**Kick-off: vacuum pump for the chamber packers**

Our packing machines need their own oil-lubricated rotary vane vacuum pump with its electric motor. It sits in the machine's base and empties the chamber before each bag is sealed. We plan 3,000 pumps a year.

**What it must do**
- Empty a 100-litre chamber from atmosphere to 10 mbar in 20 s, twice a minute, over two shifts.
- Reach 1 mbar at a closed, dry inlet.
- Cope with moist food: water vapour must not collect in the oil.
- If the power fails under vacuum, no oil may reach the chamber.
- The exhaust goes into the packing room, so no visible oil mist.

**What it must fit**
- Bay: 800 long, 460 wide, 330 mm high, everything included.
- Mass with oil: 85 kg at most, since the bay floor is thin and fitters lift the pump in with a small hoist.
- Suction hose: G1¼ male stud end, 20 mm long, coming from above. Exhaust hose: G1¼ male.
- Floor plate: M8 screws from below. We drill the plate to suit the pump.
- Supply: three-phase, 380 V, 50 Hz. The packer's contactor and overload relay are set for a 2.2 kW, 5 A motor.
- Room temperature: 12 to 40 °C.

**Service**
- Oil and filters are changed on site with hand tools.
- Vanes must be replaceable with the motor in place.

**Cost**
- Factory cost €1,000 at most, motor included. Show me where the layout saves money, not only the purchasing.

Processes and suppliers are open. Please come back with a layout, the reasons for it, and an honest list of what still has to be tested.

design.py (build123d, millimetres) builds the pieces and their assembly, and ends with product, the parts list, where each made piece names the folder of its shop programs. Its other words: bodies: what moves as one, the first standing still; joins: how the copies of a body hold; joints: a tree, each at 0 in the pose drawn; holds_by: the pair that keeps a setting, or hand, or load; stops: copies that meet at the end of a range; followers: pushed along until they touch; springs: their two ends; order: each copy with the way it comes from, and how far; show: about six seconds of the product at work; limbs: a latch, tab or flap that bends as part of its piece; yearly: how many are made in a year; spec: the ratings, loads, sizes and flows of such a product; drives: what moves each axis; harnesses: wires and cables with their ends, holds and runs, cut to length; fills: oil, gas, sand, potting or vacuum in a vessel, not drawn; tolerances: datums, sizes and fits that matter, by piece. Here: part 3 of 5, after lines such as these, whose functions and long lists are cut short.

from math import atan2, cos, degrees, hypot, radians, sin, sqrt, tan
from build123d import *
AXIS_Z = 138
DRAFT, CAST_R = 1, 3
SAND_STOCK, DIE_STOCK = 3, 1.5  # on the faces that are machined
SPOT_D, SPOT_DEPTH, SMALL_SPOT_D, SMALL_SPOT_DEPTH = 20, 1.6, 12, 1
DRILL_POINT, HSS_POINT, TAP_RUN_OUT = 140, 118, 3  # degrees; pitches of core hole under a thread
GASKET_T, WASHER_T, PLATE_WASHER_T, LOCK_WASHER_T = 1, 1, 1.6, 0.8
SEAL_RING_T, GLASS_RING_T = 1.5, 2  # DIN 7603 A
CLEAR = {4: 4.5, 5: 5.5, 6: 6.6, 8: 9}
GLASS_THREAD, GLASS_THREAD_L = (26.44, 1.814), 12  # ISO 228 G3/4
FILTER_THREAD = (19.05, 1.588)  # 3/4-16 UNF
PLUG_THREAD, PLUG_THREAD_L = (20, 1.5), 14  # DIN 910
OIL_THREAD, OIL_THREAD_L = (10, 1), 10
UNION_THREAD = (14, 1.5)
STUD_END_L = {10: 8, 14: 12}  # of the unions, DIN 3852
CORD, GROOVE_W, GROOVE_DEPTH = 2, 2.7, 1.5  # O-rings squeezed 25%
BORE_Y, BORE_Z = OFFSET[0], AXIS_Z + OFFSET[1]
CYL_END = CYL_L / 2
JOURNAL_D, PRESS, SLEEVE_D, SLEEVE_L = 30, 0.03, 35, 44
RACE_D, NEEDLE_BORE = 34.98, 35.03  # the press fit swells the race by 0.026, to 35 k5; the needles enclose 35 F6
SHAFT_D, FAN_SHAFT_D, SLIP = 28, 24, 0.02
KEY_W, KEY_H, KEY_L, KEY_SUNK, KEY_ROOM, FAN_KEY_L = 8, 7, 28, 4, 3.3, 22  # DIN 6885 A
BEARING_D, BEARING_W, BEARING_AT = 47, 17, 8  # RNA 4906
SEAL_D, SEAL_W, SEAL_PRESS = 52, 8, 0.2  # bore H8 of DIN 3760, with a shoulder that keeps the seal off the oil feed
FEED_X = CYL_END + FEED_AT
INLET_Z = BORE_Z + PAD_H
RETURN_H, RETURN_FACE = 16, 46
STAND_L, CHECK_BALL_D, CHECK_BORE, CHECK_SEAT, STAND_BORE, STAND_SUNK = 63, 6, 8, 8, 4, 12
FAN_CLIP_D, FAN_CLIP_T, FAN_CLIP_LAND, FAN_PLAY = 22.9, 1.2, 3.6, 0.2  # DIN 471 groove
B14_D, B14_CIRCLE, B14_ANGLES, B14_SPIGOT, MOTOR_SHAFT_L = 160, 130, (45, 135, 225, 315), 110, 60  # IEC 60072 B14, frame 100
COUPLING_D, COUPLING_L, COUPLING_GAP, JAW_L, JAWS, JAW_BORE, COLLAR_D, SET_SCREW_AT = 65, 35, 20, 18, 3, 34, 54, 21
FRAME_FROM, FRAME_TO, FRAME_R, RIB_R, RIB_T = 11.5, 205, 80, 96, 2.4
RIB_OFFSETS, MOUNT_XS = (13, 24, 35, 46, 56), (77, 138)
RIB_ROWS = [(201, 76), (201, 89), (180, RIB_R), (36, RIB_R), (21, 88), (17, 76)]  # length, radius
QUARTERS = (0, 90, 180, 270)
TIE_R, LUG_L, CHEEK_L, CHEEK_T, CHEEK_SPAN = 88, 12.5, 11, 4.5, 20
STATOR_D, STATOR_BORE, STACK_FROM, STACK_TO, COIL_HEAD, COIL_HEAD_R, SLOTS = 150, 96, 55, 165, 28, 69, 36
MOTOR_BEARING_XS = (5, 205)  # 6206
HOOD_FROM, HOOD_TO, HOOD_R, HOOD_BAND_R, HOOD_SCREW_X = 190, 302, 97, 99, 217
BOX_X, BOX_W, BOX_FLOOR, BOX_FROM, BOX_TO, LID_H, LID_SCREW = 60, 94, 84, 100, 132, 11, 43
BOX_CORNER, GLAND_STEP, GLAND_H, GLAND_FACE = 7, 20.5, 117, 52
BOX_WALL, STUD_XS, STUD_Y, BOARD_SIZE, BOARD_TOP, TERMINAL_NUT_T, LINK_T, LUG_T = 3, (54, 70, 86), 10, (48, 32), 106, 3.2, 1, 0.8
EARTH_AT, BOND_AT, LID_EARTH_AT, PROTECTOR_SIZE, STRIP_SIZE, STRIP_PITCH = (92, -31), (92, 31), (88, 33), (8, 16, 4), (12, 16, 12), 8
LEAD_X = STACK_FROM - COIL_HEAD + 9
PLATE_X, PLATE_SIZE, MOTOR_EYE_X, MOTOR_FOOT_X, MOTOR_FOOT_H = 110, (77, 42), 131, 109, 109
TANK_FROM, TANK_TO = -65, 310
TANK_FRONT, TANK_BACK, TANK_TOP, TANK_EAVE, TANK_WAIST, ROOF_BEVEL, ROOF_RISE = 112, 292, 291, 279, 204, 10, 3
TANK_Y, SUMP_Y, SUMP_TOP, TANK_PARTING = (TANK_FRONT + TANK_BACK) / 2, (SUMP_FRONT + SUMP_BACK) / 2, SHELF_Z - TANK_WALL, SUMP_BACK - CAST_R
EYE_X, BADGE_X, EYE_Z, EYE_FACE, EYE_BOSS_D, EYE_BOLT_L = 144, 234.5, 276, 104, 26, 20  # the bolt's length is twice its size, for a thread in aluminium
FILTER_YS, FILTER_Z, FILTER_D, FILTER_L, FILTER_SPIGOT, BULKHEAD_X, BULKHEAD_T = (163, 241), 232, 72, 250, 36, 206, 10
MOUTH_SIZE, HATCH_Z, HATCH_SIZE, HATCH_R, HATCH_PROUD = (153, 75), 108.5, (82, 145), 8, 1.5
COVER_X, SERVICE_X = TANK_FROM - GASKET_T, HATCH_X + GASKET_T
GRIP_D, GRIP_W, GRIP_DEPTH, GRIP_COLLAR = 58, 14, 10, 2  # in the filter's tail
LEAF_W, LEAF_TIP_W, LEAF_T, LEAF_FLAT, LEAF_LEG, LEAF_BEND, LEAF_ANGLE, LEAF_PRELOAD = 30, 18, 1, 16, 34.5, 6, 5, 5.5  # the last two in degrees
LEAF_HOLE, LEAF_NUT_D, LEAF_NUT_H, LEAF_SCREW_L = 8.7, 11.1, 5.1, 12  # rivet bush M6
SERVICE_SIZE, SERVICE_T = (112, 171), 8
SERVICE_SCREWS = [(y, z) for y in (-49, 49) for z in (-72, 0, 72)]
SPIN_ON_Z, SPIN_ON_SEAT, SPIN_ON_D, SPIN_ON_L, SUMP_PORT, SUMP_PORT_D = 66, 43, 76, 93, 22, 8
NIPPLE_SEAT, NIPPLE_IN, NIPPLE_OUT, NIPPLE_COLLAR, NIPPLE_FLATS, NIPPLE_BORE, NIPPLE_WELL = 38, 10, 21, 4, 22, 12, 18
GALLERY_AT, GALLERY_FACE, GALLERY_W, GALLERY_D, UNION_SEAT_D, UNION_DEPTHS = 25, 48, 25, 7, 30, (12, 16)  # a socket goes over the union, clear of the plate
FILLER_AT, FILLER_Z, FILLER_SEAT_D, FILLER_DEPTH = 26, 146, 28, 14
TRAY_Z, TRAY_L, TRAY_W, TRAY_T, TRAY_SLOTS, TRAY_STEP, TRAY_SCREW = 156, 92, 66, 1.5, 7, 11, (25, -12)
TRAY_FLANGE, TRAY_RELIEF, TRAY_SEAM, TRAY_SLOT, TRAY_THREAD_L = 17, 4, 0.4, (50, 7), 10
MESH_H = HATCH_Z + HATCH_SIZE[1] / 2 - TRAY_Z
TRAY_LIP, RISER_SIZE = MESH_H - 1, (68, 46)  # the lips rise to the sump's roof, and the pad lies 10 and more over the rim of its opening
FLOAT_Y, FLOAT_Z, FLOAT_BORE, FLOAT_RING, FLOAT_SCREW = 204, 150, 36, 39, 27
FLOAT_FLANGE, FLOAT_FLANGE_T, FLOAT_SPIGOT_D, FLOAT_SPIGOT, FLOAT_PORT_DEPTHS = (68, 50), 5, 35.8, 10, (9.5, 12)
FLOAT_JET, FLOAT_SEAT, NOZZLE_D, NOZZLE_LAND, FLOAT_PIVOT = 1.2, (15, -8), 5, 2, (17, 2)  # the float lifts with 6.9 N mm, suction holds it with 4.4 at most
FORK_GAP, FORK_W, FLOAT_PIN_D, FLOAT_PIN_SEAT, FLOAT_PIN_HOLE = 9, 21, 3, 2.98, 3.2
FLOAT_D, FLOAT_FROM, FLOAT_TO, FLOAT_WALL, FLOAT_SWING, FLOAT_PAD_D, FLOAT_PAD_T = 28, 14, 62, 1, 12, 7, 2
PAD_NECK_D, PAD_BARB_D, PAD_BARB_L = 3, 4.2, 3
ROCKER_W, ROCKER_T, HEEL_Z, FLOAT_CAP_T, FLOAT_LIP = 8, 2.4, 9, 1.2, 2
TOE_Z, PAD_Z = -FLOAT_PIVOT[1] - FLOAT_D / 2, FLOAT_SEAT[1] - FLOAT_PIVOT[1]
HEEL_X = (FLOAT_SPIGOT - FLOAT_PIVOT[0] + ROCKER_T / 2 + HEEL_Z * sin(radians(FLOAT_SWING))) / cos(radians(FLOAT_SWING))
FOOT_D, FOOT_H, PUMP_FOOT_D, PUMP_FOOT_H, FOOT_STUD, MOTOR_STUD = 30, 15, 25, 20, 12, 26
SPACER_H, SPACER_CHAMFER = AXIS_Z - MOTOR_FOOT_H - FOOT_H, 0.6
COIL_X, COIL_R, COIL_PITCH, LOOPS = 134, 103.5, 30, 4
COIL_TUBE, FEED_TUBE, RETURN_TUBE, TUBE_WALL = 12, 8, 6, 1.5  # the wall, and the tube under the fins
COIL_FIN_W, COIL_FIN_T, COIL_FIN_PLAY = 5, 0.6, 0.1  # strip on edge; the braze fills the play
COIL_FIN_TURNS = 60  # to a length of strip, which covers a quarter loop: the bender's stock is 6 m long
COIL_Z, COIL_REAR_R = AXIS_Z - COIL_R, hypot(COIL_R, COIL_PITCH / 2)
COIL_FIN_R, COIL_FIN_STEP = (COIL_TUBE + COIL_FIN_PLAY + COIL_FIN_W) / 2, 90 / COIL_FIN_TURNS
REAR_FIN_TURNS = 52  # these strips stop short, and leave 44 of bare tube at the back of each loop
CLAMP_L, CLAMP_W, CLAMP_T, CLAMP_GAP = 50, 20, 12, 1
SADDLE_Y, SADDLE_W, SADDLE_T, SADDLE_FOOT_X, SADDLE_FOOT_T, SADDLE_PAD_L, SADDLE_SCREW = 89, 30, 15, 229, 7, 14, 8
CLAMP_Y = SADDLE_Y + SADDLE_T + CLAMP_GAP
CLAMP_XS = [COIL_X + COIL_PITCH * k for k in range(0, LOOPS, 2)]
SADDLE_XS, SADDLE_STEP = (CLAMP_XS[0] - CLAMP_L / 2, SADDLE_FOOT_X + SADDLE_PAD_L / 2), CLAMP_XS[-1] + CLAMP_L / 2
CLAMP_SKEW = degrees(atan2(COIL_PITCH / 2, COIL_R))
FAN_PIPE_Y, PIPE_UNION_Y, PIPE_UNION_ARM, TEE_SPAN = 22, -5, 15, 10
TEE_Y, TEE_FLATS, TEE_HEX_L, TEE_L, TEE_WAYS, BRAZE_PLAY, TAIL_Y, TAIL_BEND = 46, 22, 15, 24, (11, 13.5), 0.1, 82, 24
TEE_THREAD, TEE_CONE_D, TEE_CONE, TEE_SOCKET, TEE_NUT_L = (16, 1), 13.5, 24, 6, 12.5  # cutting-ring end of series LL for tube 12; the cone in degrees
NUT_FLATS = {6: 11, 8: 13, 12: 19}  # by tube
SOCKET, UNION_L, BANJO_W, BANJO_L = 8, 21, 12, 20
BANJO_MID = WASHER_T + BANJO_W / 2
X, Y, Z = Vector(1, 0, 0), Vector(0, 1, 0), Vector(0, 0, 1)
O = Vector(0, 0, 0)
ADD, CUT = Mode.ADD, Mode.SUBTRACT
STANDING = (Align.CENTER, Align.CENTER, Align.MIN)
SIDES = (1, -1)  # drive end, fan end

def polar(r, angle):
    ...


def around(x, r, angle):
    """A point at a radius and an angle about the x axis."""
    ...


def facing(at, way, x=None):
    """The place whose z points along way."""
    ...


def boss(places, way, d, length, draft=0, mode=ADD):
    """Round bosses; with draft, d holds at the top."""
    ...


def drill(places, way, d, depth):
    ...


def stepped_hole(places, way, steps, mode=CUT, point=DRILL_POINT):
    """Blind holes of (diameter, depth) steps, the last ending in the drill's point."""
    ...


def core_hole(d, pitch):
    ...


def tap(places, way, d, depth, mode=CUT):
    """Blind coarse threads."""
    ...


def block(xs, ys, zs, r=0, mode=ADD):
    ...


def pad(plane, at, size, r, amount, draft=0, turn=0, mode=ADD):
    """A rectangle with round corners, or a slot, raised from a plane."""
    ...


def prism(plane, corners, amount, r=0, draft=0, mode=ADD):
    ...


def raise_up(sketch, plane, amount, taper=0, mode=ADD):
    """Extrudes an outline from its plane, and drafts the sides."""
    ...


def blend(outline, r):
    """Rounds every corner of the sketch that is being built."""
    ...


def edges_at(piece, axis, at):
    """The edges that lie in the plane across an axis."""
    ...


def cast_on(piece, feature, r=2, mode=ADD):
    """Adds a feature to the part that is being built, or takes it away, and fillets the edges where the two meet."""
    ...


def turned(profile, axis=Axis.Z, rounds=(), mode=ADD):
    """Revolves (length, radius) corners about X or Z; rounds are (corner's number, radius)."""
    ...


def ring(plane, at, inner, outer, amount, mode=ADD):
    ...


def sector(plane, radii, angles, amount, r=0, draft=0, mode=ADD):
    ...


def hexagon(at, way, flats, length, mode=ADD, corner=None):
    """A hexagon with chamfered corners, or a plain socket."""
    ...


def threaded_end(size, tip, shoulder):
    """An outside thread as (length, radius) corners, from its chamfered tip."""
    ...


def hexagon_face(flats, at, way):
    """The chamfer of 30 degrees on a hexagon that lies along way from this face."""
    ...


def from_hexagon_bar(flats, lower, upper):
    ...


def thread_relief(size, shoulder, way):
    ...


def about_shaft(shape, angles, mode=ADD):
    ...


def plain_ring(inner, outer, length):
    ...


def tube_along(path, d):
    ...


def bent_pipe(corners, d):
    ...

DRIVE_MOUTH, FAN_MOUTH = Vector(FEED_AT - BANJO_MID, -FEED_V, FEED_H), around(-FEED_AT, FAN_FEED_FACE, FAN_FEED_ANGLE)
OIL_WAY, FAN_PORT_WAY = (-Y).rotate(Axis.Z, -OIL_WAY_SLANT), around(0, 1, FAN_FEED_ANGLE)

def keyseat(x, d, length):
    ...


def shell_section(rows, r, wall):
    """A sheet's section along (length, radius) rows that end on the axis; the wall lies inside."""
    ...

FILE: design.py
def make_tension_nut():
    # Riveted into the arch, since no spanner reaches behind it
    with BuildPart() as bush:
        boss([O], Z, LEAF_NUT_D, LEAF_NUT_H)
        boss([O], -Z, LEAF_HOLE, LEAF_T)
        drill([Z * -LEAF_T], Z, 6, LEAF_T + LEAF_NUT_H)
    return bush.part


def make_exhaust_filter():
    # Glass fibre tube between end caps; the origin is the shoulder behind its spigot
    r, spigot = FILTER_D / 2, FILTER_SPIGOT / 2 - 0.1
    groove = FILTER_SPIGOT / 2 - GROOVE_DEPTH
    a, b = (BULKHEAD_T - GROOVE_W) / 2, (BULKHEAD_T + GROOVE_W) / 2
    with BuildPart() as element:
        turned([(-FILTER_L, 0), (-FILTER_L, r), (8 - FILTER_L, r), (12 - FILTER_L, r - 1.5), (-14, r - 1.5), (-10, r), (-2, r), (0, r - 2), (0, spigot), (a, spigot), (a, groove),
                (b, groove), (b, spigot), (9, spigot), (12, spigot - 2), (12, 14), (-4, 14), (-4, 24), (14 - FILTER_L, 24), (14 - FILTER_L, 0)])
        with BuildSketch(Plane.XY.offset(-FILTER_L)):  # a bar to pull it by, and a collar for the tip of the tension screw
            Circle(GRIP_D / 2)
            Rectangle(GRIP_D, GRIP_W, mode=CUT)
        extrude(amount=GRIP_DEPTH, mode=CUT)
        ring(Plane.XY.offset(-FILTER_L), (0, 0), CLEAR[8], GRIP_W, -GRIP_COLLAR)
        for turn in (0, 60, 120):
            pad(Plane.XY.offset(-20), (0, 0), (FILTER_D + 2, 2), 0, 40 - FILTER_L, turn=turn, mode=CUT)
    return element.part


FILTER_BOSS = Y * (SPIN_ON_Z - HATCH_Z)
GALLERY_MOUTH, FILLER_MOUTH = FILTER_BOSS + Vector(-GALLERY_FACE, 0, GALLERY_AT), Vector(0, FILLER_Z - HATCH_Z, FILLER_AT)
TRAY_THREADS = [Vector(side * TRAY_SCREW[0], TRAY_Z + TRAY_SCREW[1] - HATCH_Z, 0) for side in SIDES]


def filler_elbow():
    # Leads from the filler into the sump
    with BuildPart() as elbow:
        pad(Plane.XY.offset(-DIE_STOCK), (0, FILLER_MOUTH.Y - 18), (30, 18), 5, FILLER_AT + 15, 2 * DRAFT)
        fillet(elbow.edges().group_by(Axis.Z)[-1], CAST_R)
    return elbow.part


def service_cover_casting():
    # Parted on the stock of its joint face; y is upward
    parting, top = Plane.XY.offset(-DIE_STOCK), SERVICE_T + SMALL_SPOT_DEPTH
    outside, seat = Plane.XY.offset(top), SPIN_ON_SEAT + DIE_STOCK
    with BuildPart() as gallery:
        pad(Plane.XY.offset(SERVICE_T), (-GALLERY_FACE / 2 - 1, FILTER_BOSS.Y), (GALLERY_FACE + 2, GALLERY_W), 4, GALLERY_AT + 11.5 - SERVICE_T, 2 * DRAFT)
        fillet(gallery.edges().group_by(Axis.Z)[-1], 2)
    with BuildPart() as moat:  # leads the oil to the holes in the filter's base
        boss([FILTER_BOSS + Z * seat], -Z, 57, seat - top, 2 * DRAFT)
        boss([FILTER_BOSS + Z * top], Z, 28, NIPPLE_SEAT + DIE_STOCK - top, 2 * DRAFT, CUT)
        fillet(edges_at(moat, Z, top), CAST_R)
        cast_on(moat, gallery.part, 1.5, CUT)
    with BuildPart() as ledge:  # keeps the baffle's threads blind
        pad(outside, (0, TRAY_THREADS[0].Y - 2), (2 * TRAY_SCREW[0] + 16, 24), 6, 8, 3 * DRAFT)
        fillet(ledge.edges().group_by(Axis.Z)[-1], 2)
    with BuildPart() as casting:
        pad(parting, (0, 0), SERVICE_SIZE, HATCH_R, top + DIE_STOCK, 2 * DRAFT)
        boss([FILTER_BOSS + Z * top], Z, SPIN_ON_D - 2, seat - top, 2 * DRAFT)
        pad(outside, (0, FILLER_MOUTH.Y - 14.5), (40, 34), 6, FILLER_AT + 18.5 - top, 2 * DRAFT)
        fillet(casting.edges().group_by(Axis.Z)[-1], CAST_R)
        fillet(edges_at(casting, Z, top), 2)
        for feature in (gallery, ledge):
            cast_on(casting, feature.part, 1.5)
        add([moat.part, filler_elbow()], mode=CUT)
    return casting.part


def make_service_cover():
    # Shuts the sump; carries the oil filter, the filler and the baffle
    with BuildPart() as cover:
        add(service_cover_casting())
        drill([O], -Z, TANK_TOP, DIE_STOCK)
        drill([(*p, 0) for p in SERVICE_SCREWS], Z, CLEAR[6], SERVICE_T)
        drill([(*p, SERVICE_T) for p in SERVICE_SCREWS], Z, SMALL_SPOT_D, SMALL_SPOT_DEPTH)
        tap(TRAY_THREADS, Z, 5, TRAY_THREAD_L)
        drill([FILLER_MOUTH], Y, FILLER_SEAT_D, 15)
        drill([FILLER_MOUTH], -Y, PLUG_THREAD[0], FILLER_DEPTH)
        # from the sump through the filter and its nipple to the cooler
        drill([FILTER_BOSS - Y * SUMP_PORT], Z, SUMP_PORT_D, SPIN_ON_SEAT)
        drill([FILTER_BOSS + Z * SPIN_ON_SEAT], Z, SPIN_ON_D, DIE_STOCK)
        drill([FILTER_BOSS + Z * NIPPLE_SEAT], Z, 2 * SUMP_PORT, DIE_STOCK)
        stepped_hole([FILTER_BOSS + Z * NIPPLE_SEAT], -Z, [(FILTER_THREAD[0], NIPPLE_IN + 1), (core_hole(*FILTER_THREAD), NIPPLE_WELL)])
        drill([GALLERY_MOUTH], -X, UNION_SEAT_D, 10)
        stepped_hole([GALLERY_MOUTH], X, list(zip((UNION_THREAD[0], core_hole(*UNION_THREAD)), UNION_DEPTHS)))
        drill([GALLERY_MOUTH], X, GALLERY_D, GALLERY_FACE)
    return cover.part


def make_service_gasket():
    with BuildPart() as gasket:
        pad(Plane.XY, (0, 0), SERVICE_SIZE, HATCH_R, GASKET_T)
        pad(Plane.XY, (0, 0), HATCH_SIZE, HATCH_R, GASKET_T, mode=CUT)
        drill([(*p, 0) for p in SERVICE_SCREWS], Z, CLEAR[6], GASKET_T)
    return gasket.part


def nipple_ends():
    """The end in the cover and the end in the filter, each from its tip to the corners of the hexagon."""
    return ([*threaded_end(FILTER_THREAD, -NIPPLE_IN, 0), *hexagon_face(NIPPLE_FLATS, 0, 1)],
            [*threaded_end(FILTER_THREAD, NIPPLE_OUT, NIPPLE_COLLAR), *hexagon_face(NIPPLE_FLATS, NIPPLE_COLLAR, -1)])


def make_filter_nipple():
    with BuildPart() as nipple:
        from_hexagon_bar(NIPPLE_FLATS, *nipple_ends())
        thread_relief(FILTER_THREAD, 0, -1)
        thread_relief(FILTER_THREAD, NIPPLE_COLLAR, 1)
        drill([Z * -NIPPLE_IN], Z, NIPPLE_BORE, NIPPLE_IN + NIPPLE_OUT)
    return nipple.part


def fold(plane, width, leg, ear=0):
    """A square fold of the baffle, from the plane's origin along its x and up its y; its ears shut the corners."""
    t = TRAY_T
    sector(Plane(plane.origin + plane.y_dir * t - plane.z_dir * width / 2, plane.x_dir, plane.z_dir), (t, 2 * t), (-90, 0), width)
    prism(plane.offset(-width / 2), [(t, t), (2 * t, t), (2 * t, 2 * t), (t, 2 * t)], width)
    prism(plane.offset(-width / 2 - ear), [(t, 2 * t), (2 * t, 2 * t), (2 * t, leg), (t, leg)], width + 2 * ear)


def make_baffle():
    # A slotted tray that turns the gas under the mesh pad; the origin is on the cover, level with the tray's floor
    t = TRAY_T
    half, end = TRAY_W / 2 - t, t - TRAY_L
    with BuildPart() as baffle:
        block((end, -2 * t), (-half, half), (-t, 0))
        fold(Plane((end, 0, 0), -X, Y), TRAY_W - 2 * TRAY_RELIEF, TRAY_LIP, TRAY_RELIEF - TRAY_SEAM)
        for side in (1, -1):
            fold(Plane((-TRAY_L / 2, side * half, 0), Y * side, X * side), TRAY_L - 2 * TRAY_RELIEF, TRAY_LIP, TRAY_RELIEF - TRAY_SEAM)
        fold(Plane((-2 * t, 0, -t), X, Y), 2 * half, TRAY_FLANGE)
        with BuildSketch():
            with Locations((-TRAY_L / 2, 0)):
                with GridLocations(TRAY_STEP, 0, TRAY_SLOTS, 1):
                    SlotOverall(*TRAY_SLOT, rotation=90)
        extrude(amount=-t, mode=CUT)
        drill([(0, side * TRAY_SCREW[0], TRAY_SCREW[1]) for side in (1, -1)], -X, CLEAR[5], t)
    return baffle.part


def make_mesh_pad():
    with BuildPart() as mesh:
        block((-TRAY_L, 0), (-TRAY_W / 2, TRAY_W / 2), (0, MESH_H), 3)
        with BuildSketch():
            with Locations((-TRAY_L / 2, 0)):
                with GridLocations(TRAY_STEP, TRAY_STEP, TRAY_SLOTS, 5):
                    Circle(4)
        extrude(amount=MESH_H, mode=CUT)
    return mesh.part


def float_body_casting():
    # Plug with the return valve's nozzle and the float's fork, parted on the stock of its outer face
    (seat_x, seat_z), (pin_x, pin_z) = FLOAT_SEAT, FLOAT_PIVOT
    with BuildPart() as casting:
        pad(Plane.YZ.offset(-FLOAT_FLANGE_T - DIE_STOCK), (0, 0), FLOAT_FLANGE, 20, FLOAT_FLANGE_T + 2 * DIE_STOCK, 2 * DRAFT)
        boss([O], X, FLOAT_BORE + 2, FLOAT_SPIGOT, 2 * DRAFT)
        fillet(edges_at(casting, X, DIE_STOCK), 2)
        for side in SIDES:
            pad(Plane.YZ.offset(FLOAT_SPIGOT), (side * (FORK_W + FORK_GAP) / 4, pin_z), ((FORK_W - FORK_GAP) / 2, 9), 1.5, pin_x + 4 - FLOAT_SPIGOT, 1.5 * DRAFT)
        boss([(FLOAT_SPIGOT, 0, seat_z)], X, NOZZLE_D, seat_x + DIE_STOCK - FLOAT_SPIGOT, 3 * DRAFT)
        fillet(edges_at(casting, X, FLOAT_SPIGOT), 2)
    return casting.part


def make_float_body():
    (seat_x, seat_z), (pin_x, pin_z) = FLOAT_SEAT, FLOAT_PIVOT
    mouth = (-FLOAT_FLANGE_T, 0, seat_z)
    with BuildPart() as over_seat:
        turned([(seat_x, 0), (seat_x, NOZZLE_LAND / 2), (seat_x - 2, NOZZLE_LAND / 2 + 2), (pin_x, NOZZLE_LAND / 2 + 2), (pin_x, 0)], Axis.X)
    with BuildPart() as body:
        add(float_body_casting())
        drill([X * -FLOAT_FLANGE_T], -X, 2 * FLOAT_FLANGE[0], DIE_STOCK)
        ring(Plane.YZ, (0, 0), FLOAT_SPIGOT_D, 2 * FLOAT_FLANGE[0], FLOAT_SPIGOT, CUT)
        ring(Plane.YZ, (0, 0), FLOAT_RING, FLOAT_RING + 2 * GROOVE_W, -GROOVE_DEPTH, CUT)
        add(Pos(Z * seat_z) * over_seat.part, mode=CUT)
        drill([(pin_x, -FORK_W / 2, pin_z)], Y, FLOAT_PIN_SEAT, FORK_W)
        stepped_hole([mouth], X, list(zip((OIL_THREAD[0], core_hole(*OIL_THREAD)), FLOAT_PORT_DEPTHS)))
        drill([mouth], X, FLOAT_JET, FLOAT_FLANGE_T + seat_x)
        drill([Y * (side * FLOAT_SCREW) for side in SIDES], -X, CLEAR[5], FLOAT_FLANGE_T)
    return body.part


def float_cup(wall=0):
    """The cup's outside, or the room a wall inside it."""
    bottom, r = FLOAT_FROM + 1.5 * wall, FLOAT_D / 2 - wall
    with BuildPart() as cup:
        turned([(bottom, 0), (bottom + 0.5, r - 0.5), (FLOAT_TO, r), (FLOAT_TO, 0)], Axis.X, [(1, 2.5 - wall)])
    return Pos(Z * -FLOAT_PIVOT[1]) * cup.part


def make_float():
    # Cup and rocker, about its pin: the toe carries the pad, the heel ends the swing
    with BuildPart() as cup:
        with BuildSketch(Plane.XZ, mode=Mode.PRIVATE) as rocker:
            Circle(FLOAT_PIN_HOLE / 2 + 2)
            Rectangle(FLOAT_FROM + FLOAT_WALL, ROCKER_T, align=(Align.MIN, Align.CENTER))
            SlotCenterPoint((HEEL_X / 2, HEEL_Z / 2), (HEEL_X, HEEL_Z), ROCKER_T)
            with Locations((0, TOE_Z)):
                Rectangle(ROCKER_T, -TOE_Z, align=(Align.MIN, Align.MIN))
            blend(rocker, 0.6)
        raise_up(rocker.sketch, Plane.XZ, ROCKER_W / 2, 0.6 * DRAFT)
        mirror(about=Plane.XZ)
        add(float_cup())
        add(float_cup(FLOAT_WALL), mode=CUT)
        drill([Y * (-ROCKER_W / 2)], Y, FLOAT_PIN_HOLE, ROCKER_W)
        drill([Z * PAD_Z], X, PAD_NECK_D, ROCKER_T)
    return cup.part


def make_float_cap():
    # Welded on the cup
    lip = FLOAT_D / 2 - FLOAT_WALL - 0.1
    with BuildPart() as cap:
        turned([(0, 0), (0, lip - FLOAT_WALL), (-FLOAT_LIP, lip - FLOAT_WALL), (-FLOAT_LIP, lip), (0, lip), (0, FLOAT_D / 2), (FLOAT_CAP_T, FLOAT_D / 2), (FLOAT_CAP_T, 0)],
               rounds=[(1, FLOAT_WALL / 2)])
    return cap.part


def make_float_pad():
    # Its barb is pushed through the float's toe
    rim, neck, barb, behind = FLOAT_PAD_D / 2, PAD_NECK_D / 2, PAD_BARB_D / 2, FLOAT_PAD_T + ROCKER_T
    with BuildPart() as button:
        turned([(0, 0), (0, rim), (FLOAT_PAD_T, rim), (FLOAT_PAD_T, neck), (behind, neck), (behind, barb), (behind + 0.5, barb), (behind + PAD_BARB_L, neck - 0.5), (behind + PAD_BARB_L, 0)])
    return button.part


# ---------------------------------------------------------------- oil cooler and pipes, in the product's frame

COOLER_PORT = Vector(SERVICE_X + GALLERY_AT, SUMP_Y - GALLERY_FACE, SPIN_ON_Z)
COOLER_UNION = COOLER_PORT - Y * SEAL_RING_T
TEE, PIPE_UNION = Vector(FEED_X - TEE_SPAN / 2, TEE_Y, COIL_Z), Vector(FEED_X, PIPE_UNION_Y, COIL_Z)
TEE_MOUTHS, TEE_INLET = [X * (side * TEE_SPAN / 2) for side in SIDES], TEE + Y * (TEE_L - TEE_SOCKET)
DRIVE_BRANCH, FAN_BRANCH = (TEE + mouth + Y * SOCKET for mouth in TEE_MOUTHS)
DRIVE_PORT, FAN_PORT = Vector(CYL_END, 0, AXIS_Z) + DRIVE_MOUTH, Vector(-CYL_END, 0, AXIS_Z) + FAN_MOUTH
FAN_UNION = FAN_PORT + FAN_PORT_WAY * WASHER_T
RETURN_PORT = Vector(0, BORE_Y + RETURN_FACE, INLET_Z + RETURN_H)
FLOAT_PORT = Vector(TANK_FROM - FLOAT_FLANGE_T, FLOAT_Y, FLOAT_Z + FLOAT_SEAT[1])
BANJO_PORTS = [(DRIVE_PORT, X), (RETURN_PORT, Y), (FLOAT_PORT, -X)]


def cooler_quarters():
    """The finned quarter loops as (place, radius), each running from its y to its z: upright in front, slanting to the next loop behind."""
    quarters, up = [], Vector(COIL_PITCH / 2, 0, COIL_R) / COIL_REAR_R
    for k in reversed(range(LOOPS)):
        front = Vector(COIL_X + k * COIL_PITCH, 0, AXIS_Z)
        rear = front - X * COIL_PITCH / 2
        quarters += [(front, COIL_R, -Z, -Y), (front, COIL_R, -Y, Z), (rear, COIL_REAR_R, up, Y), (rear, COIL_REAR_R, Y, -up)]
    return [(facing(centre, end, start.cross(end)), r) for centre, r, start, end in quarters[:-1]]


def fin_places(radius):
    """A strip whose quarter begins at the back of a loop begins beyond the clamp."""
    bare = 90 - REAR_FIN_TURNS * COIL_FIN_STEP
    return [place * Rot(bare * (place.y_axis.direction.Y > 0.5), 0, 0) for place, r in cooler_quarters() if r == radius]


def cooler_path():
    arcs = [[(place * Pos(around(0, r, a))).position for a in (0, 45, 90)] for place, r in cooler_quarters()]
    first, last = arcs[0][0], arcs[-1][-1]
    start = COOLER_UNION - Y * (UNION_L - SOCKET)
    with BuildLine() as path:
        FilletPolyline(start, (start.X, TAIL_Y, start.Z), (first.X, TAIL_Y, first.Z), first, radius=TAIL_BEND)
        for arc in arcs:
            ThreePointArc(*arc)
        FilletPolyline(last, (TEE.X, last.Y, TEE.Z), TEE_INLET, radius=TAIL_BEND)
    return path.wire()


def make_cooler_tube():
    return tube_along(cooler_path(), COIL_TUBE)


def fin_section(radius, turns):
    """The plane across the strip, so many turns from its start on the inner side of the loop."""
    spoke, heading = (around(0, 1, COIL_FIN_STEP * turns + a) for a in (0, 90))
    outward = (-spoke).rotate(Axis(O, heading), 360 * turns)
    return Plane(spoke * radius + outward * COIL_FIN_R, outward, heading.cross(outward))


def wound_fin(radius, turns):
    """A strip that is wound on edge round a quarter loop of the tube, right-handed: one turn, patterned and knitted."""
    with BuildPart() as turn:
        for angle in range(0, 361, 30):
            with BuildSketch(fin_section(radius, angle / 360)):
                Rectangle(COIL_FIN_W, COIL_FIN_T)
        loft()
    faces = turn.faces().sort_by(SortBy.AREA)
    (start, end), flanks = faces[:2].sort_by(Axis.Z), faces[2:]
    pattern = [Rot(COIL_FIN_STEP * k, 0, 0) for k in range(turns)]
    with BuildPart() as fin:
        add(Solid(Shell([start, *[step * flank for step in pattern for flank in flanks], pattern[-1] * end])))
    return fin.part


def make_cooler_fin():
    return wound_fin(COIL_R, COIL_FIN_TURNS)


def make_rear_cooler_fin():
    return wound_fin(COIL_REAR_R, REAR_FIN_TURNS)


LINK_L = DRIVE_BRANCH.Y - PIPE_UNION_Y - PIPE_UNION_ARM + SOCKET

DRIVE_PIPE = [PIPE_UNION - Y * (PIPE_UNION_ARM - SOCKET), *[Vector(FEED_X, DRIVE_PORT.Y, z) for z in (COIL_Z, DRIVE_PORT.Z - BANJO_L + SOCKET)]]
FAN_PIPE = [FAN_BRANCH, *[Vector(x, FAN_PIPE_Y, COIL_Z) for x in (FAN_BRANCH.X, -FEED_X)], FAN_UNION + FAN_PORT_WAY * (UNION_L - SOCKET)]
RETURN_PIPE = [RETURN_PORT + Vector(SOCKET - BANJO_L, BANJO_MID, 0), RETURN_PORT + Vector(-39, BANJO_MID, 0), Vector(FLOAT_PORT.X - BANJO_MID, 70, 207),
               Vector(FLOAT_PORT.X - BANJO_MID, 150, FLOAT_PORT.Z), FLOAT_PORT + Vector(-BANJO_MID, SOCKET - BANJO_L, 0)]


def tee_ends():
    """The face with the two branches and the threaded end, each from its tip to the corners of the hexagon."""
    return hexagon_face(TEE_FLATS, 0, 1), [*threaded_end(TEE_THREAD, TEE_L, TEE_HEX_L), *hexagon_face(TEE_FLATS, TEE_HEX_L, -1)]


def tee_bore():
    """The cone of the cutting ring and the socket of the cooler's tube, as (length, radius) corners from the mouth."""
    r, stop = (COIL_TUBE + BRAZE_PLAY) / 2, TEE_L - TEE_SOCKET
    return [(TEE_L, TEE_CONE_D / 2), (TEE_L - (TEE_CONE_D / 2 - r) / tan(radians(TEE_CONE / 2)), r), (stop, r), (stop, COIL_TUBE / 2 - TUBE_WALL)]


def make_oil_tee():
    # Shares the cooled oil between the two bearings; their pipes are brazed in side by side
    with BuildPart() as tee:
        from_hexagon_bar(TEE_FLATS, *tee_ends())
        thread_relief(TEE_THREAD, TEE_HEX_L, 1)
        turned([(TEE_L, 0), *tee_bore(), (TEE_L - TEE_SOCKET, 0)], mode=CUT)
        stepped_hole([Z * TEE_L], -Z, [(COIL_TUBE - 2 * TUBE_WALL, TEE_L - TEE_WAYS[0])])
        for step in ((FEED_TUBE + BRAZE_PLAY, SOCKET), (FEED_TUBE - 2 * TUBE_WALL, TEE_WAYS[1])):
            stepped_hole(TEE_MOUTHS, Z, [step], point=HSS_POINT)
    return tee.part


def make_link_pipe():
    return plain_ring(FEED_TUBE - 2 * TUBE_WALL, FEED_TUBE, LINK_L)


def make_drive_feed_pipe():
    return bent_pipe(DRIVE_PIPE, FEED_TUBE)


def make_fan_feed_pipe():
    return bent_pipe(FAN_PIPE, FEED_TUBE)


def make_return_pipe():
    return bent_pipe(RETURN_PIPE, RETURN_TUBE)


def seat_paths(xs, level, curved):
    """The centre lines of two seats for each clamp at xs, in a piece whose z points away from the shaft and is 0 at this distance from it."""
    reach = degrees(0.75 * SADDLE_W / COIL_REAR_R)
    with BuildLine(mode=Mode.PRIVATE) as path:
        if curved:
            ThreePointArc(*[around(0, COIL_REAR_R, 90 + a) for a in (-reach, 0, reach)])
        else:
            Line(*[(0, side * CLAMP_W, COIL_REAR_R) for side in SIDES])
    return [Pos(x - side * COIL_PITCH / 2, 0, -level) * Rot(0, 0, CLAMP_SKEW) * path.edge() for x in xs for side in SIDES]


def saddle_seats():
    return seat_paths(CLAMP_XS, SADDLE_Y, True)


def clamp_seats():
    return seat_paths([0], CLAMP_Y, False)


def tube_seats(paths):
    for path in paths:
        with BuildSketch(Plane(origin=path @ 0, z_dir=path % 0)) as section:
            Circle(COIL_TUBE / 2)
        sweep(section.sketch, path, mode=CUT)


def make_cooler_saddle():
    # Its seats follow the curve of the loops. It stays on the cooler, and two screws in its foot hold both to the coupling housing
    with BuildPart() as saddle:
        block(SADDLE_XS, (-SADDLE_W / 2, SADDLE_W / 2), (0, SADDLE_T))
        block((SADDLE_STEP, SADDLE_XS[1]), (-SADDLE_W / 2, SADDLE_W / 2), (SADDLE_FOOT_T, SADDLE_T), mode=CUT)
        tube_seats(saddle_seats())
        drill([X * x for x in CLAMP_XS], Z, 6, SADDLE_T)
        drill([(SADDLE_FOOT_X, side * SADDLE_SCREW, 0) for side in SIDES], Z, CLEAR[6], SADDLE_FOOT_T)
    return saddle.part


def make_cooler_clamp():
    # Its screw, at 8 kN, bends it with 186 MPa and presses two loops into the saddle
    with BuildPart() as clamp:
        Box(CLAMP_L, CLAMP_W, CLAMP_T, align=STANDING)
        tube_seats(clamp_seats())
        drill([O], Z, CLEAR[6], CLAMP_T)
    return clamp.part


def make_foot_spacer():
    with BuildPart() as spacer:
        ring(Plane.XY, (0, 0), CLEAR[8], FOOT_D, SPACER_H)
        chamfer(spacer.edges().filter_by(GeomType.CIRCLE).group_by(SortBy.RADIUS)[-1], SPACER_CHAMFER)
    return spacer.part


# ---------------------------------------------------------------- motor, bought as one unit

LID_SCREWS = [(BOX_X + i * LID_SCREW, j * LID_SCREW) for i in (-1, 1) for j in (-1, 1)]
STUDS = [(x, side * STUD_Y) for side in (-1, 1) for x in STUD_XS]
LUG_SEATS = [Vector(x, y, BOARD_TOP + LINK_T * (y > 0) + TERMINAL_NUT_T) for x, y in STUDS]
EARTH_SEATS = [(Vector(*BOND_AT, BOX_FLOOR), Z), (Vector(*LID_EARTH_AT, BOX_TO), -Z)]
PROTECTOR = Vector(LEAD_X, 0, COIL_HEAD_R)
STRIP = Vector(STUD_XS[1] - (BOARD_SIZE[0] + STRIP_SIZE[0]) / 2, 0, BOARD_TOP - STRIP_SIZE[2] / 2)


def make_motor_housing():
    outer = RIB_OFFSETS[-1]
    with BuildPart() as bank:  # the ribs of one side, with the seats for loose feet
        for h in RIB_OFFSETS:
            corners = [(x, sqrt(r**2 - h**2)) for x, r in RIB_ROWS]
            with BuildSketch(Plane.XY.offset(h)) as outline:
                Polygon(*corners, align=None)
                for k, r in ((2, 25), (3, 25), (4, 5)):
                    fillet(outline.vertices().sort_by_distance((*corners[k], 0))[0], r)
            extrude(amount=RIB_T / 2, both=True)
        for x in MOUNT_XS:
            with BuildPart():
                block((x - 17, x + 17), (51, 79), (outer - 2.5, outer + 3))
                for web in (-10, 10):
                    block((x + web - 1.5, x + web + 1.5), (55, 77), (RIB_OFFSETS[2], outer))
            pad(Plane.XY.offset(outer - 4), (x, 80), (32, 11), 5.5, 8, turn=90, mode=CUT)
        mirror(about=Plane.XY)
    with BuildPart() as housing:
        boss([X * FRAME_FROM], X, 2 * FRAME_R, FRAME_TO - FRAME_FROM)
        for a in QUARTERS:
            pad(Plane.YZ.offset(FRAME_FROM + 28), polar(FRAME_R + 2, a), (10, 4), 2, FRAME_TO - FRAME_FROM - 54, turn=a)
        with BuildSketch(*[Plane.YZ.offset(x) for x in (FRAME_FROM, FRAME_TO - LUG_L)]):
            with PolarLocations(TIE_R - 2, 4):
                RectangleRounded(18, 25, 3)
        extrude(amount=LUG_L)
        with BuildSketch(*[Plane.YZ.offset(x) for x in (FRAME_FROM + LUG_L, FRAME_TO - LUG_L - CHEEK_L)]):  # cheeks beside the bolts' heads
            with PolarLocations(TIE_R - 2.5, 4):
                with GridLocations(0, CHEEK_SPAN, 1, 2):
                    RectangleRounded(17, CHEEK_T, 1)
        extrude(amount=CHEEK_L)
        with BuildPart():  # bosses for earth screws, eye bolt and foot; neck of the terminal box
            for side in (1, -1):
                block((48, 65), (side * (FRAME_R - 3), side * (RIB_R - 3)), (-8, 8), 2)
            boss([(MOTOR_EYE_X, 0, FRAME_R - 2)], Z, 20, RIB_R - FRAME_R + 2)
            boss([(MOTOR_FOOT_X, 0, -MOTOR_FOOT_H)], Z, FOOT_D, MOTOR_FOOT_H - FRAME_R + 4)
            pad(Plane.XY.offset(60), (BOX_X, 0), (BOX_W - 9, BOX_W - 9), 5, BOX_FROM - 60)
        about_shaft(bank.part, QUARTERS)
        with BuildPart(mode=CUT):
            boss([O], X, STATOR_D, FRAME_TO)
            for side in (1, -1):
                boss([(56.5, side * RIB_R, 0)], Y * -side, 3, 10)
            boss([(MOTOR_EYE_X, 0, RIB_R)], -Z, 8, 13)
            boss([(MOTOR_FOOT_X, 0, -MOTOR_FOOT_H)], Z, 8, 16)
            pad(Plane.XY.offset(BOX_FLOOR), (BOX_X + 1, 0), (BOX_W - 20, BOX_W - 17), 3, 20)
            block((FRAME_FROM + LUG_L, 43), (-34, 34), (55, BOX_FROM))  # way for the leads
            boss([(*p, BOX_FLOOR) for p in (EARTH_AT, BOND_AT)], -Z, 4, 10)
            boss([around(x, TIE_R, a) for a in QUARTERS for x in (FRAME_FROM, FRAME_TO - LUG_L)], X, CLEAR[6], LUG_L)
    return housing.part


def make_motor_flange():
    bearing = MOTOR_BEARING_XS[0]
    with BuildPart() as shield:
        turned([(-3.5, 48), (-3.5, B14_SPIGOT / 2 - 0.02), (0, B14_SPIGOT / 2 - 0.02), (0, B14_D / 2 - 0.8), (0.8, B14_D / 2), (FRAME_FROM - 0.6, B14_D / 2), (FRAME_FROM, B14_D / 2 - 0.6), (FRAME_FROM, STATOR_D / 2),
                (16, STATOR_D / 2), (16, 56), (8, 52), (8, 38), (bearing + 16, 37), (bearing + 16, 31), (bearing, 31), (bearing, 15.5), (0, 15.5), (0, 46)], Axis.X)
        for a in QUARTERS:
            pad(Plane.YZ.offset(0.5), polar(TIE_R - 1.5, a), (18, 16), 4, FRAME_FROM - 0.5, turn=a)
        boss([around(-3, TIE_R, a) for a in QUARTERS], X, 14, 4)
        drill([around(-3, TIE_R, a) for a in QUARTERS], X, 6, 15)
        drill([around(0, B14_CIRCLE / 2, a) for a in B14_ANGLES], X, 8, 14)
    return shield.part


def make_motor_end_shield():
    end = MOTOR_BEARING_XS[1] + 16
    with BuildPart() as shield:
        turned([(FRAME_TO - 4, 70), (FRAME_TO - 4, STATOR_D / 2), (FRAME_TO, STATOR_D / 2), (FRAME_TO, FRAME_R), (end, FRAME_R - 2), (end + 4, 66), (end + 4, 15.5), (end, 15.5), (end, 31),
                (end - 16, 31), (end - 16, 37), (end - 1, 38), (end - 1, 66)], Axis.X)
        for a in QUARTERS:
            pad(Plane.YZ.offset(FRAME_TO), polar(TIE_R, a), (26, 16), 2, 17, turn=a)
            drill([around(HOOD_SCREW_X, HOOD_BAND_R, a)], around(0, -1, a), 5, 10)
        boss([O], X, 2 * HOOD_BAND_R - 2, HOOD_TO, mode=Mode.INTERSECT)
        drill([around(FRAME_TO, TIE_R, a) for a in QUARTERS], X, 6, 8.5)
    return shield.part


def stator_slots():
    with BuildSketch(Plane.YZ.offset(STACK_FROM)) as slots:
        with PolarLocations(STATOR_BORE / 2 + 9.5, SLOTS):
            Rectangle(15, 4.5)
    return slots.sketch


def make_motor_stator():
    with BuildPart() as stack:
        ring(Plane.YZ.offset(STACK_FROM), (0, 0), STATOR_BORE, STATOR_D, STACK_TO - STACK_FROM)
        extrude(stator_slots(), STACK_TO - STACK_FROM, mode=CUT)
    return stack.part


def make_motor_winding():
    inner = STATOR_BORE / 2 + 1.5
    with BuildPart() as winding:
        extrude(stator_slots(), STACK_TO - STACK_FROM)
        for a, b in ((STACK_FROM, STACK_FROM - COIL_HEAD), (STACK_TO, STACK_TO + COIL_HEAD)):
            turned([(a, inner), (a, COIL_HEAD_R), (b, COIL_HEAD_R), (b, inner)], Axis.X, [(2, 5), (3, 5)])
    return winding.part


def make_motor_shaft():
    front, rear, cage = MOTOR_BEARING_XS[0] + 16, MOTOR_BEARING_XS[1], STATOR_BORE / 2 - 0.35
    end = (SHAFT_D - SLIP) / 2
    with BuildPart() as shaft:
        turned([(-MOTOR_SHAFT_L, 0), (-MOTOR_SHAFT_L, end - 1), (1 - MOTOR_SHAFT_L, end), (0, end), (0, 14.98), (front, 14.98), (front, 18), (STACK_FROM, 18), (STACK_FROM, 32), (STACK_FROM - 12, 33),
                (STACK_FROM - 12, cage - 3), (STACK_FROM, cage - 2), (STACK_FROM, cage), (STACK_TO, cage), (STACK_TO, cage - 2), (STACK_TO + 12, cage - 3), (STACK_TO + 12, 33), (STACK_TO, 32),
                (STACK_TO, 18), (rear, 18), (rear, 14.98), (rear + 35, 14.98), (rear + 35, 12), (rear + 65, 12), (rear + 65, 0)], Axis.X)
        keyseat(COUPLING_L / 2 - MOTOR_SHAFT_L, SHAFT_D, KEY_L)
    return shaft.part


def make_motor_fan():
    x = MOTOR_BEARING_XS[1] + 35
    with BuildPart() as blade:
        prism(Plane.XY.offset(-1), [(x + 7, 17), (x - 5, 80), (x + 30, 80), (x + 42, 50), (x + 28, 17)], 2)
    with BuildPart() as fan:
        turned([(x, 12), (x, 18), (x + 5, 18), (x - 7, 81), (x - 4, 81), (x + 9, 18), (x + 30, 18), (x + 30, 12)], Axis.X)
        about_shaft(blade.part, range(0, 360, 40))
    return fan.part


def make_motor_bearing():
    with BuildPart() as bearing:
        ring(Plane.XY, (0, 0), 30, 62, 16)
        for z in (0, 15):
            ring(Plane.XY.offset(z), (0, 0), 40, 54, 1, CUT)
    return bearing.part


def make_motor_cowl():
    rows = [(HOOD_FROM, HOOD_BAND_R), (HOOD_FROM + 33, HOOD_BAND_R), (HOOD_FROM + 38, HOOD_R), (HOOD_TO, HOOD_R), (HOOD_TO, 0)]
    grid = [(11 * i, 11 * j) for i in range(-6, 7) for j in range(-6, 7) if hypot(i, j) < 5.8]
    with BuildPart() as cowl:
        revolve(shell_section(rows, (6, 6, 27), 1), Axis.X)
        with BuildSketch(Plane.YZ.offset(HOOD_TO)):
            with Locations(*grid):
                Rectangle(8, 8)
        extrude(amount=-2, mode=CUT)
        for a in QUARTERS:
            drill([around(HOOD_SCREW_X, HOOD_BAND_R + 1, a)], around(0, -1, a), CLEAR[5], 4)
    return cowl.part


def box_outline(height, inset):
    """The terminal box's square, with its corners taken off under the screws of the lid."""
    with BuildSketch(Plane.XY.offset(height)) as outline:
        with Locations((BOX_X, 0)):
            Rectangle(BOX_W - 2 * inset, BOX_W - 2 * inset)
        chamfer(outline.vertices(), BOX_CORNER - inset / 2)
        fillet(outline.vertices(), 2)
    return outline.sketch


def make_terminal_box():
    front = Plane.XZ.offset(BOX_W / 2 - 2)
    with BuildPart() as box:
        extrude(box_outline(BOX_FROM, 0), BOX_TO - BOX_FROM)
        pad(Plane.XY.offset(BOX_TO - 2), (BOX_X, 0), (BOX_W + 5, BOX_W + 5), 6, 2)
        for x in (BOX_X - GLAND_STEP, BOX_X + GLAND_STEP):
            boss([(x, -GLAND_FACE, GLAND_H)], Y, 29, 7)
            pad(front, (x, (GLAND_H + BOX_TO) / 2), (28, BOX_TO - GLAND_H), 0, 5)
        extrude(box_outline(BOX_FROM + BOX_WALL, BOX_WALL), BOX_TO, mode=CUT)
        pad(Plane.XY.offset(BOX_FROM), (BOX_X + 1, 0), (BOX_W - 20, BOX_W - 17), 3, BOX_WALL, mode=CUT)
        boss([(*p, BOX_TO) for p in LID_SCREWS], -Z, 12.6, 10)
        drill([(*p, BOX_TO) for p in LID_SCREWS], -Z, 4, 8)
        drill([(BOX_X - GLAND_STEP, -GLAND_FACE, GLAND_H)], Y, 18, 5)  # blind entry
        drill([(BOX_X + GLAND_STEP, -GLAND_FACE, GLAND_H)], Y, PLUG_THREAD[0], 10)
    return box.part


def make_terminal_lid():
    with BuildPart() as lid:
        pad(Plane.XY.offset(BOX_TO), (BOX_X, 0), (BOX_W + 6, BOX_W + 6), 7, 4)
        pad(Plane.XY.offset(BOX_TO + 4), (BOX_X, 0), (BOX_W + 4, BOX_W + 4), 7, LID_H - 4, 8)
        fillet(lid.edges().group_by(Axis.Z)[-1], 3)
        pad(Plane.XY.offset(BOX_TO), (BOX_X, 0), (BOX_W - 6, BOX_W - 6), 22, LID_H - 2.5, mode=CUT)
        boss([(*LID_EARTH_AT, BOX_TO)], Z, 10, LID_H - 2)
        drill([(*LID_EARTH_AT, BOX_TO)], Z, 4, LID_H - 2.5)
        drill([(*p, BOX_TO + 6) for p in LID_SCREWS], Z, 13.5, LID_H)
        drill([(*p, BOX_TO) for p in LID_SCREWS], Z, CLEAR[4], LID_H)
    return lid.part


def make_terminal_board():
    with BuildPart() as board:
        pad(Plane.XY.offset(BOX_FLOOR), (STUD_XS[1], 0), BOARD_SIZE, 3, BOARD_TOP - BOX_FLOOR)
        drill([(*p, BOARD_TOP) for p in STUDS], -Z, 4, 8)
    return board.part


def make_thermal_protector():
    # Bimetal switch, laced onto the coil head
    with BuildPart() as protector:
        pad(Plane.XY, (0, 0), PROTECTOR_SIZE[:2], 2, PROTECTOR_SIZE[2])
    return protector.part


def make_terminal_strip():
    # Two ways on the end of the board, for the protector's circuit
    deep, wide, high = STRIP_SIZE
    ways = [side * STRIP_PITCH / 2 for side in SIDES]
    with BuildPart() as strip:
        pad(Plane.XY, (0, 0), (deep, wide), 1, high)
        drill([(0, y, 0) for y in ways], Z, 3, high)
        drill([(-deep / 2, y, high * k / 4) for y in ways for k in (1, 3)], X, 4, 2)
    return strip.part


def make_terminal_stud():
    with BuildPart() as stud:
        boss([Z * -8], Z, 4, 21)
    return stud.part


def make_star_link():
    with BuildPart() as link:
        pad(Plane.XY, (0, 0), (STUD_XS[-1] - STUD_XS[0] + 9, 9), 4.5, LINK_T)
        drill([(x - STUD_XS[1], 0, 0) for x in STUD_XS], Z, 4.3, LINK_T)
    return link.part


def make_rating_plate():
    with BuildPart() as plate:
        pad(Plane.XY, (0, 0), PLATE_SIZE, 4, 0.6)
        boss([(side * (PLATE_SIZE[0] / 2 - 5), 0, 0.6) for side in (1, -1)], Z, 2, 1, 40)  # rivet heads
    return plate.part


def make_cable_gland():
    """M20 x 1.5, stopped for delivery."""
    with BuildPart() as gland:
        turned([(-9, 6), (-9, 10), (9, 10), (9, 11.5), (23, 11.5), (23, 6.5), (19, 6.5), (19, 4.5), (22, 4.5), (22, 0), (14, 0), (14, 6)], rounds=[(4, 3), (8, 1)])
        hexagon(O, Z, 22, 5)
        hexagon(Z * 9, Z, 22, 7)
    return gland.part


# ---------------------------------------------------------------- bought parts

def make_needle_bearing():
    with BuildPart() as bearing:
        ring(Plane.XY, (0, 0), NEEDLE_BORE, BEARING_D, BEARING_W)
        for z in (0, BEARING_W - 2):
            drill([Z * z], Z, SLEEVE_D + 6, 2)
        drill([(*polar(SLEEVE_D / 2 + 1.7, a), 0) for a in range(0, 360, 30)], Z, 2.2, BEARING_W)
    return bearing.part


def make_shaft_seal():
    # Two sprung lips, back to back: the inner keeps the oil in, and the atmosphere presses the outer shut
    lip, outer, web = SLEEVE_D / 2 - 0.2, (SEAL_D + SEAL_PRESS) / 2, SEAL_W / 2 - 0.7
    half = [(2, lip), (1.3, lip), (0.7, lip + 2.5), (web, lip + 3), (web, outer - 2), (0, outer - 2), (0, outer)]
    with BuildPart() as seal:
        turned([(SEAL_W / 2, lip + 1), *half, *[(SEAL_W - x, r) for x, r in reversed(half)]])
    return seal.part


def make_oil_filter():
    r = SPIN_ON_D / 2
    with BuildPart() as can:
        turned([(0, 31), (0, 35.5), (3, 35.5), (3, r), (SPIN_ON_L, r), (SPIN_ON_L, 0), (SPIN_ON_L - 1, 0), (SPIN_ON_L - 1, r - 1), (7, r - 1), (7, 14), (18, 14), (18, 33), (78, 33), (78, 0), (76, 0),
                (76, 14), (20, 14), (20, FILTER_THREAD[0] / 2), (0, FILTER_THREAD[0] / 2), (0, 14), (3, 14), (3, 31)], rounds=[(4, 9), (7, 8)])
        drill([(*polar(SUMP_PORT, a), 0) for a in range(0, 360, 45)], Z, 6, 8)
        drill([(-34, 0, z) for z in (32, 48, 64)], X, 6, 68)
    return can.part


def make_sight_glass():
    with BuildPart() as glass:
        boss([O], -Z, GLASS_THREAD[0], GLASS_THREAD_L)
        hexagon(O, Z, 32, 8)
        drill([Z * -GLASS_THREAD_L], Z, 20, GLASS_THREAD_L + 2)
        drill([Z * 6], Z, 22, 2)
    return glass.part


def make_oil_plug():
    with BuildPart() as plug:
        boss([O], -Z, PLUG_THREAD[0], PLUG_THREAD_L)
        boss([O], Z, 25, 4)
        hexagon(Z * 4, Z, 19, 8)
    return plug.part


def make_eye_bolt():
    """Its eye turns on a captive bolt, into the pull of the hoist."""
    with BuildPart() as eye:
        boss([O], -Z, 10, EYE_BOLT_L)
        turned([(0, 0), (0, 12.5), (8, 12.5), (11, 9.5), (11, 0)])
        with Locations(facing(Z * 22.5, X)):
            Torus(17.5, 5)
    return eye.part


def compression_end(way, length, d, corner=None):
    """A nut and cutting ring for a tube of d, ending at length from the origin."""
    boss([O], way, d + 2.5, length - 1)
    hexagon(way * (length - 9), way, NUT_FLATS[d], 9, corner=corner)
    drill([way * length], -way, d, SOCKET)


def stud_union(d, thread):
    with BuildPart() as union:
        compression_end(Z, UNION_L, d)
        hexagon(O, Z, {10: 14, 14: 19}[thread], 6)
        boss([O], -Z, thread, STUD_END_L[thread])
        drill([Z * UNION_L], -Z, thread / 2, UNION_L + STUD_END_L[thread])
    return union.part


def banjo(d):
    """The eye lies about z, the tube leaves along x."""
    with BuildPart() as eye:
        boss([Z * (-BANJO_W / 2)], Z, 17, BANJO_W)
        chamfer(eye.edges().filter_by(GeomType.CIRCLE), 1)
        compression_end(X, BANJO_L, d, Y)
        drill([Z * (-BANJO_W / 2)], Z, OIL_THREAD[0] + 0.2, BANJO_W)
        drill([Z * -3], Z, 13.5, 6)
        drill([O], X, d - 3, BANJO_L)
    return eye.part


def make_banjo_bolt():
    with BuildPart() as bolt:
        hexagon(O, Z, 14, 6)
        boss([O], -Z, OIL_THREAD[0], 22)
        drill([Z * -22], Z, 5.5, 19)
        drill([(-6, 0, -BANJO_MID)], X, 3.5, 12)
    return bolt.part


def make_tee_nut():
    # With its cutting ring
    with BuildPart() as nut:
        hexagon(O, Z, NUT_FLATS[COIL_TUBE], TEE_NUT_L)
        drill([O], Z, TEE_THREAD[0], TEE_SOCKET + 1)
        boss([Z * (TEE_SOCKET + 1)], -Z, TEE_CONE_D - 4 * tan(radians(TEE_CONE / 2)), 3, TEE_CONE / 2)
        drill([O], Z, COIL_TUBE, TEE_NUT_L)
    return nut.part


def make_pipe_union():
    with BuildPart() as union:
        for side in SIDES:
            compression_end(Z * side, PIPE_UNION_ARM, FEED_TUBE)
        hexagon(Z * -3, Z, 16, 6)
        drill([Z * -PIPE_UNION_ARM], Z, 6, 2 * PIPE_UNION_ARM)
    return union.part


def rubber_foot(d, height, stud):
    with BuildPart() as foot:
        boss([O], Z, d, height)
        fillet(foot.edges().filter_by(GeomType.CIRCLE), 1)
        boss([Z * height], Z, 8, stud)
        drill([O], Z, 8, 8)
    return foot.part


def circlip(groove, thickness, width=3.5):
    with BuildPart() as clip:
        sector(Plane.XY, (groove / 2 - width, groove / 2), (15, 345), thickness)
    return clip.part


def make_fan_circlip():
    root, ear = FAN_CLIP_D / 2, 15
    with BuildPart() as clip:
        sector(Plane.XY, (root, root + 3), (ear, 360 - ear), FAN_CLIP_T)
        for side in SIDES:
            sector(Plane.XY, (root, root + 4.4), (side * ear - 10, side * ear + 10), FAN_CLIP_T, 1)
            drill([polar(root + 2.2, side * ear)], Z, 2, FAN_CLIP_T)
    return clip.part


def parallel_key(length):
    with BuildPart() as key:
        pad(Plane.XY, (0, 0), (length, KEY_W), KEY_W / 2, KEY_H)
    return key.part


def o_ring(bore):
    with BuildPart() as seal:
        Torus((bore + CORD) / 2, CORD / 2)
    return seal.part


def make_check_ball():
    with BuildPart() as ball:
        Sphere(CHECK_BALL_D / 2)
    return ball.part


FLATS = {4: 7, 5: 8, 6: 10, 8: 13}


def shank(d, length):
    turned([(0, 0), (0, d / 2), (0.6 - length, d / 2), (-length, d / 2 - 0.6), (-length, 0)])


def hex_bolt(d, length):
    with BuildPart() as bolt:
        shank(d, length)
        hexagon(O, Z, FLATS[d], {5: 3.5, 6: 4, 8: 5.3}[d])
    return bolt.part


def cap_screw(d, length):
    head, key = {5: (8.5, 4), 6: (10, 5), 8: (13, 6)}[d]
    with BuildPart() as screw:
        shank(d, length)
        turned([(0, 0), (0, head / 2), (0.9 * d, head / 2), (d, 0.45 * head), (d, 0)])
        hexagon(Z * d, -Z, key, 0.55 * d, CUT)
    return screw.part


def pan_screw(d, length):
    head, high = {4: (8, 3.1), 5: (9.5, 3.7)}[d]
    with BuildPart() as screw:
        shank(d, length)
        turned([(0, 0), (0, head / 2), (0.45 * high, head / 2), (high, 0.3 * head), (high, 0)])
        for turn in (0, 90):
            pad(Plane.XY.offset(high), (0, 0), (0.9 * d, 0.2 * d), 0, -0.6 * high, turn=turn, mode=CUT)
    return screw.part


def set_screw(d, length):
    with BuildPart() as screw:
        shank(d, length)
        hexagon(O, -Z, d / 2, d / 2, CUT)
    return screw.part


def stud_bolt(d, length):
    with BuildPart() as stud:
        shank(d, length)
    return stud.part


def hex_nut(d):
    with BuildPart() as nut:
        hexagon(O, Z, FLATS[d], {4: 3.2, 8: 6.8}[d])
        drill([O], Z, d, d)
    return nut.part


def make_lock_washer():
    # DIN 6798 A 8.4; its teeth also earth the pump to the motor
    with BuildPart() as washer:
        with BuildSketch():
            Circle(7.5)
            Circle(4.2, mode=CUT)
            with PolarLocations(7.5, 14):
                Rectangle(3.6, 0.5, mode=CUT)
        extrude(amount=LOCK_WASHER_T)
    return washer.part


def dowel(d, length):
    with BuildPart() as pin:
        boss([O], Z, d, length)
        chamfer(pin.edges().filter_by(GeomType.CIRCLE), d / 10)
    return pin.part
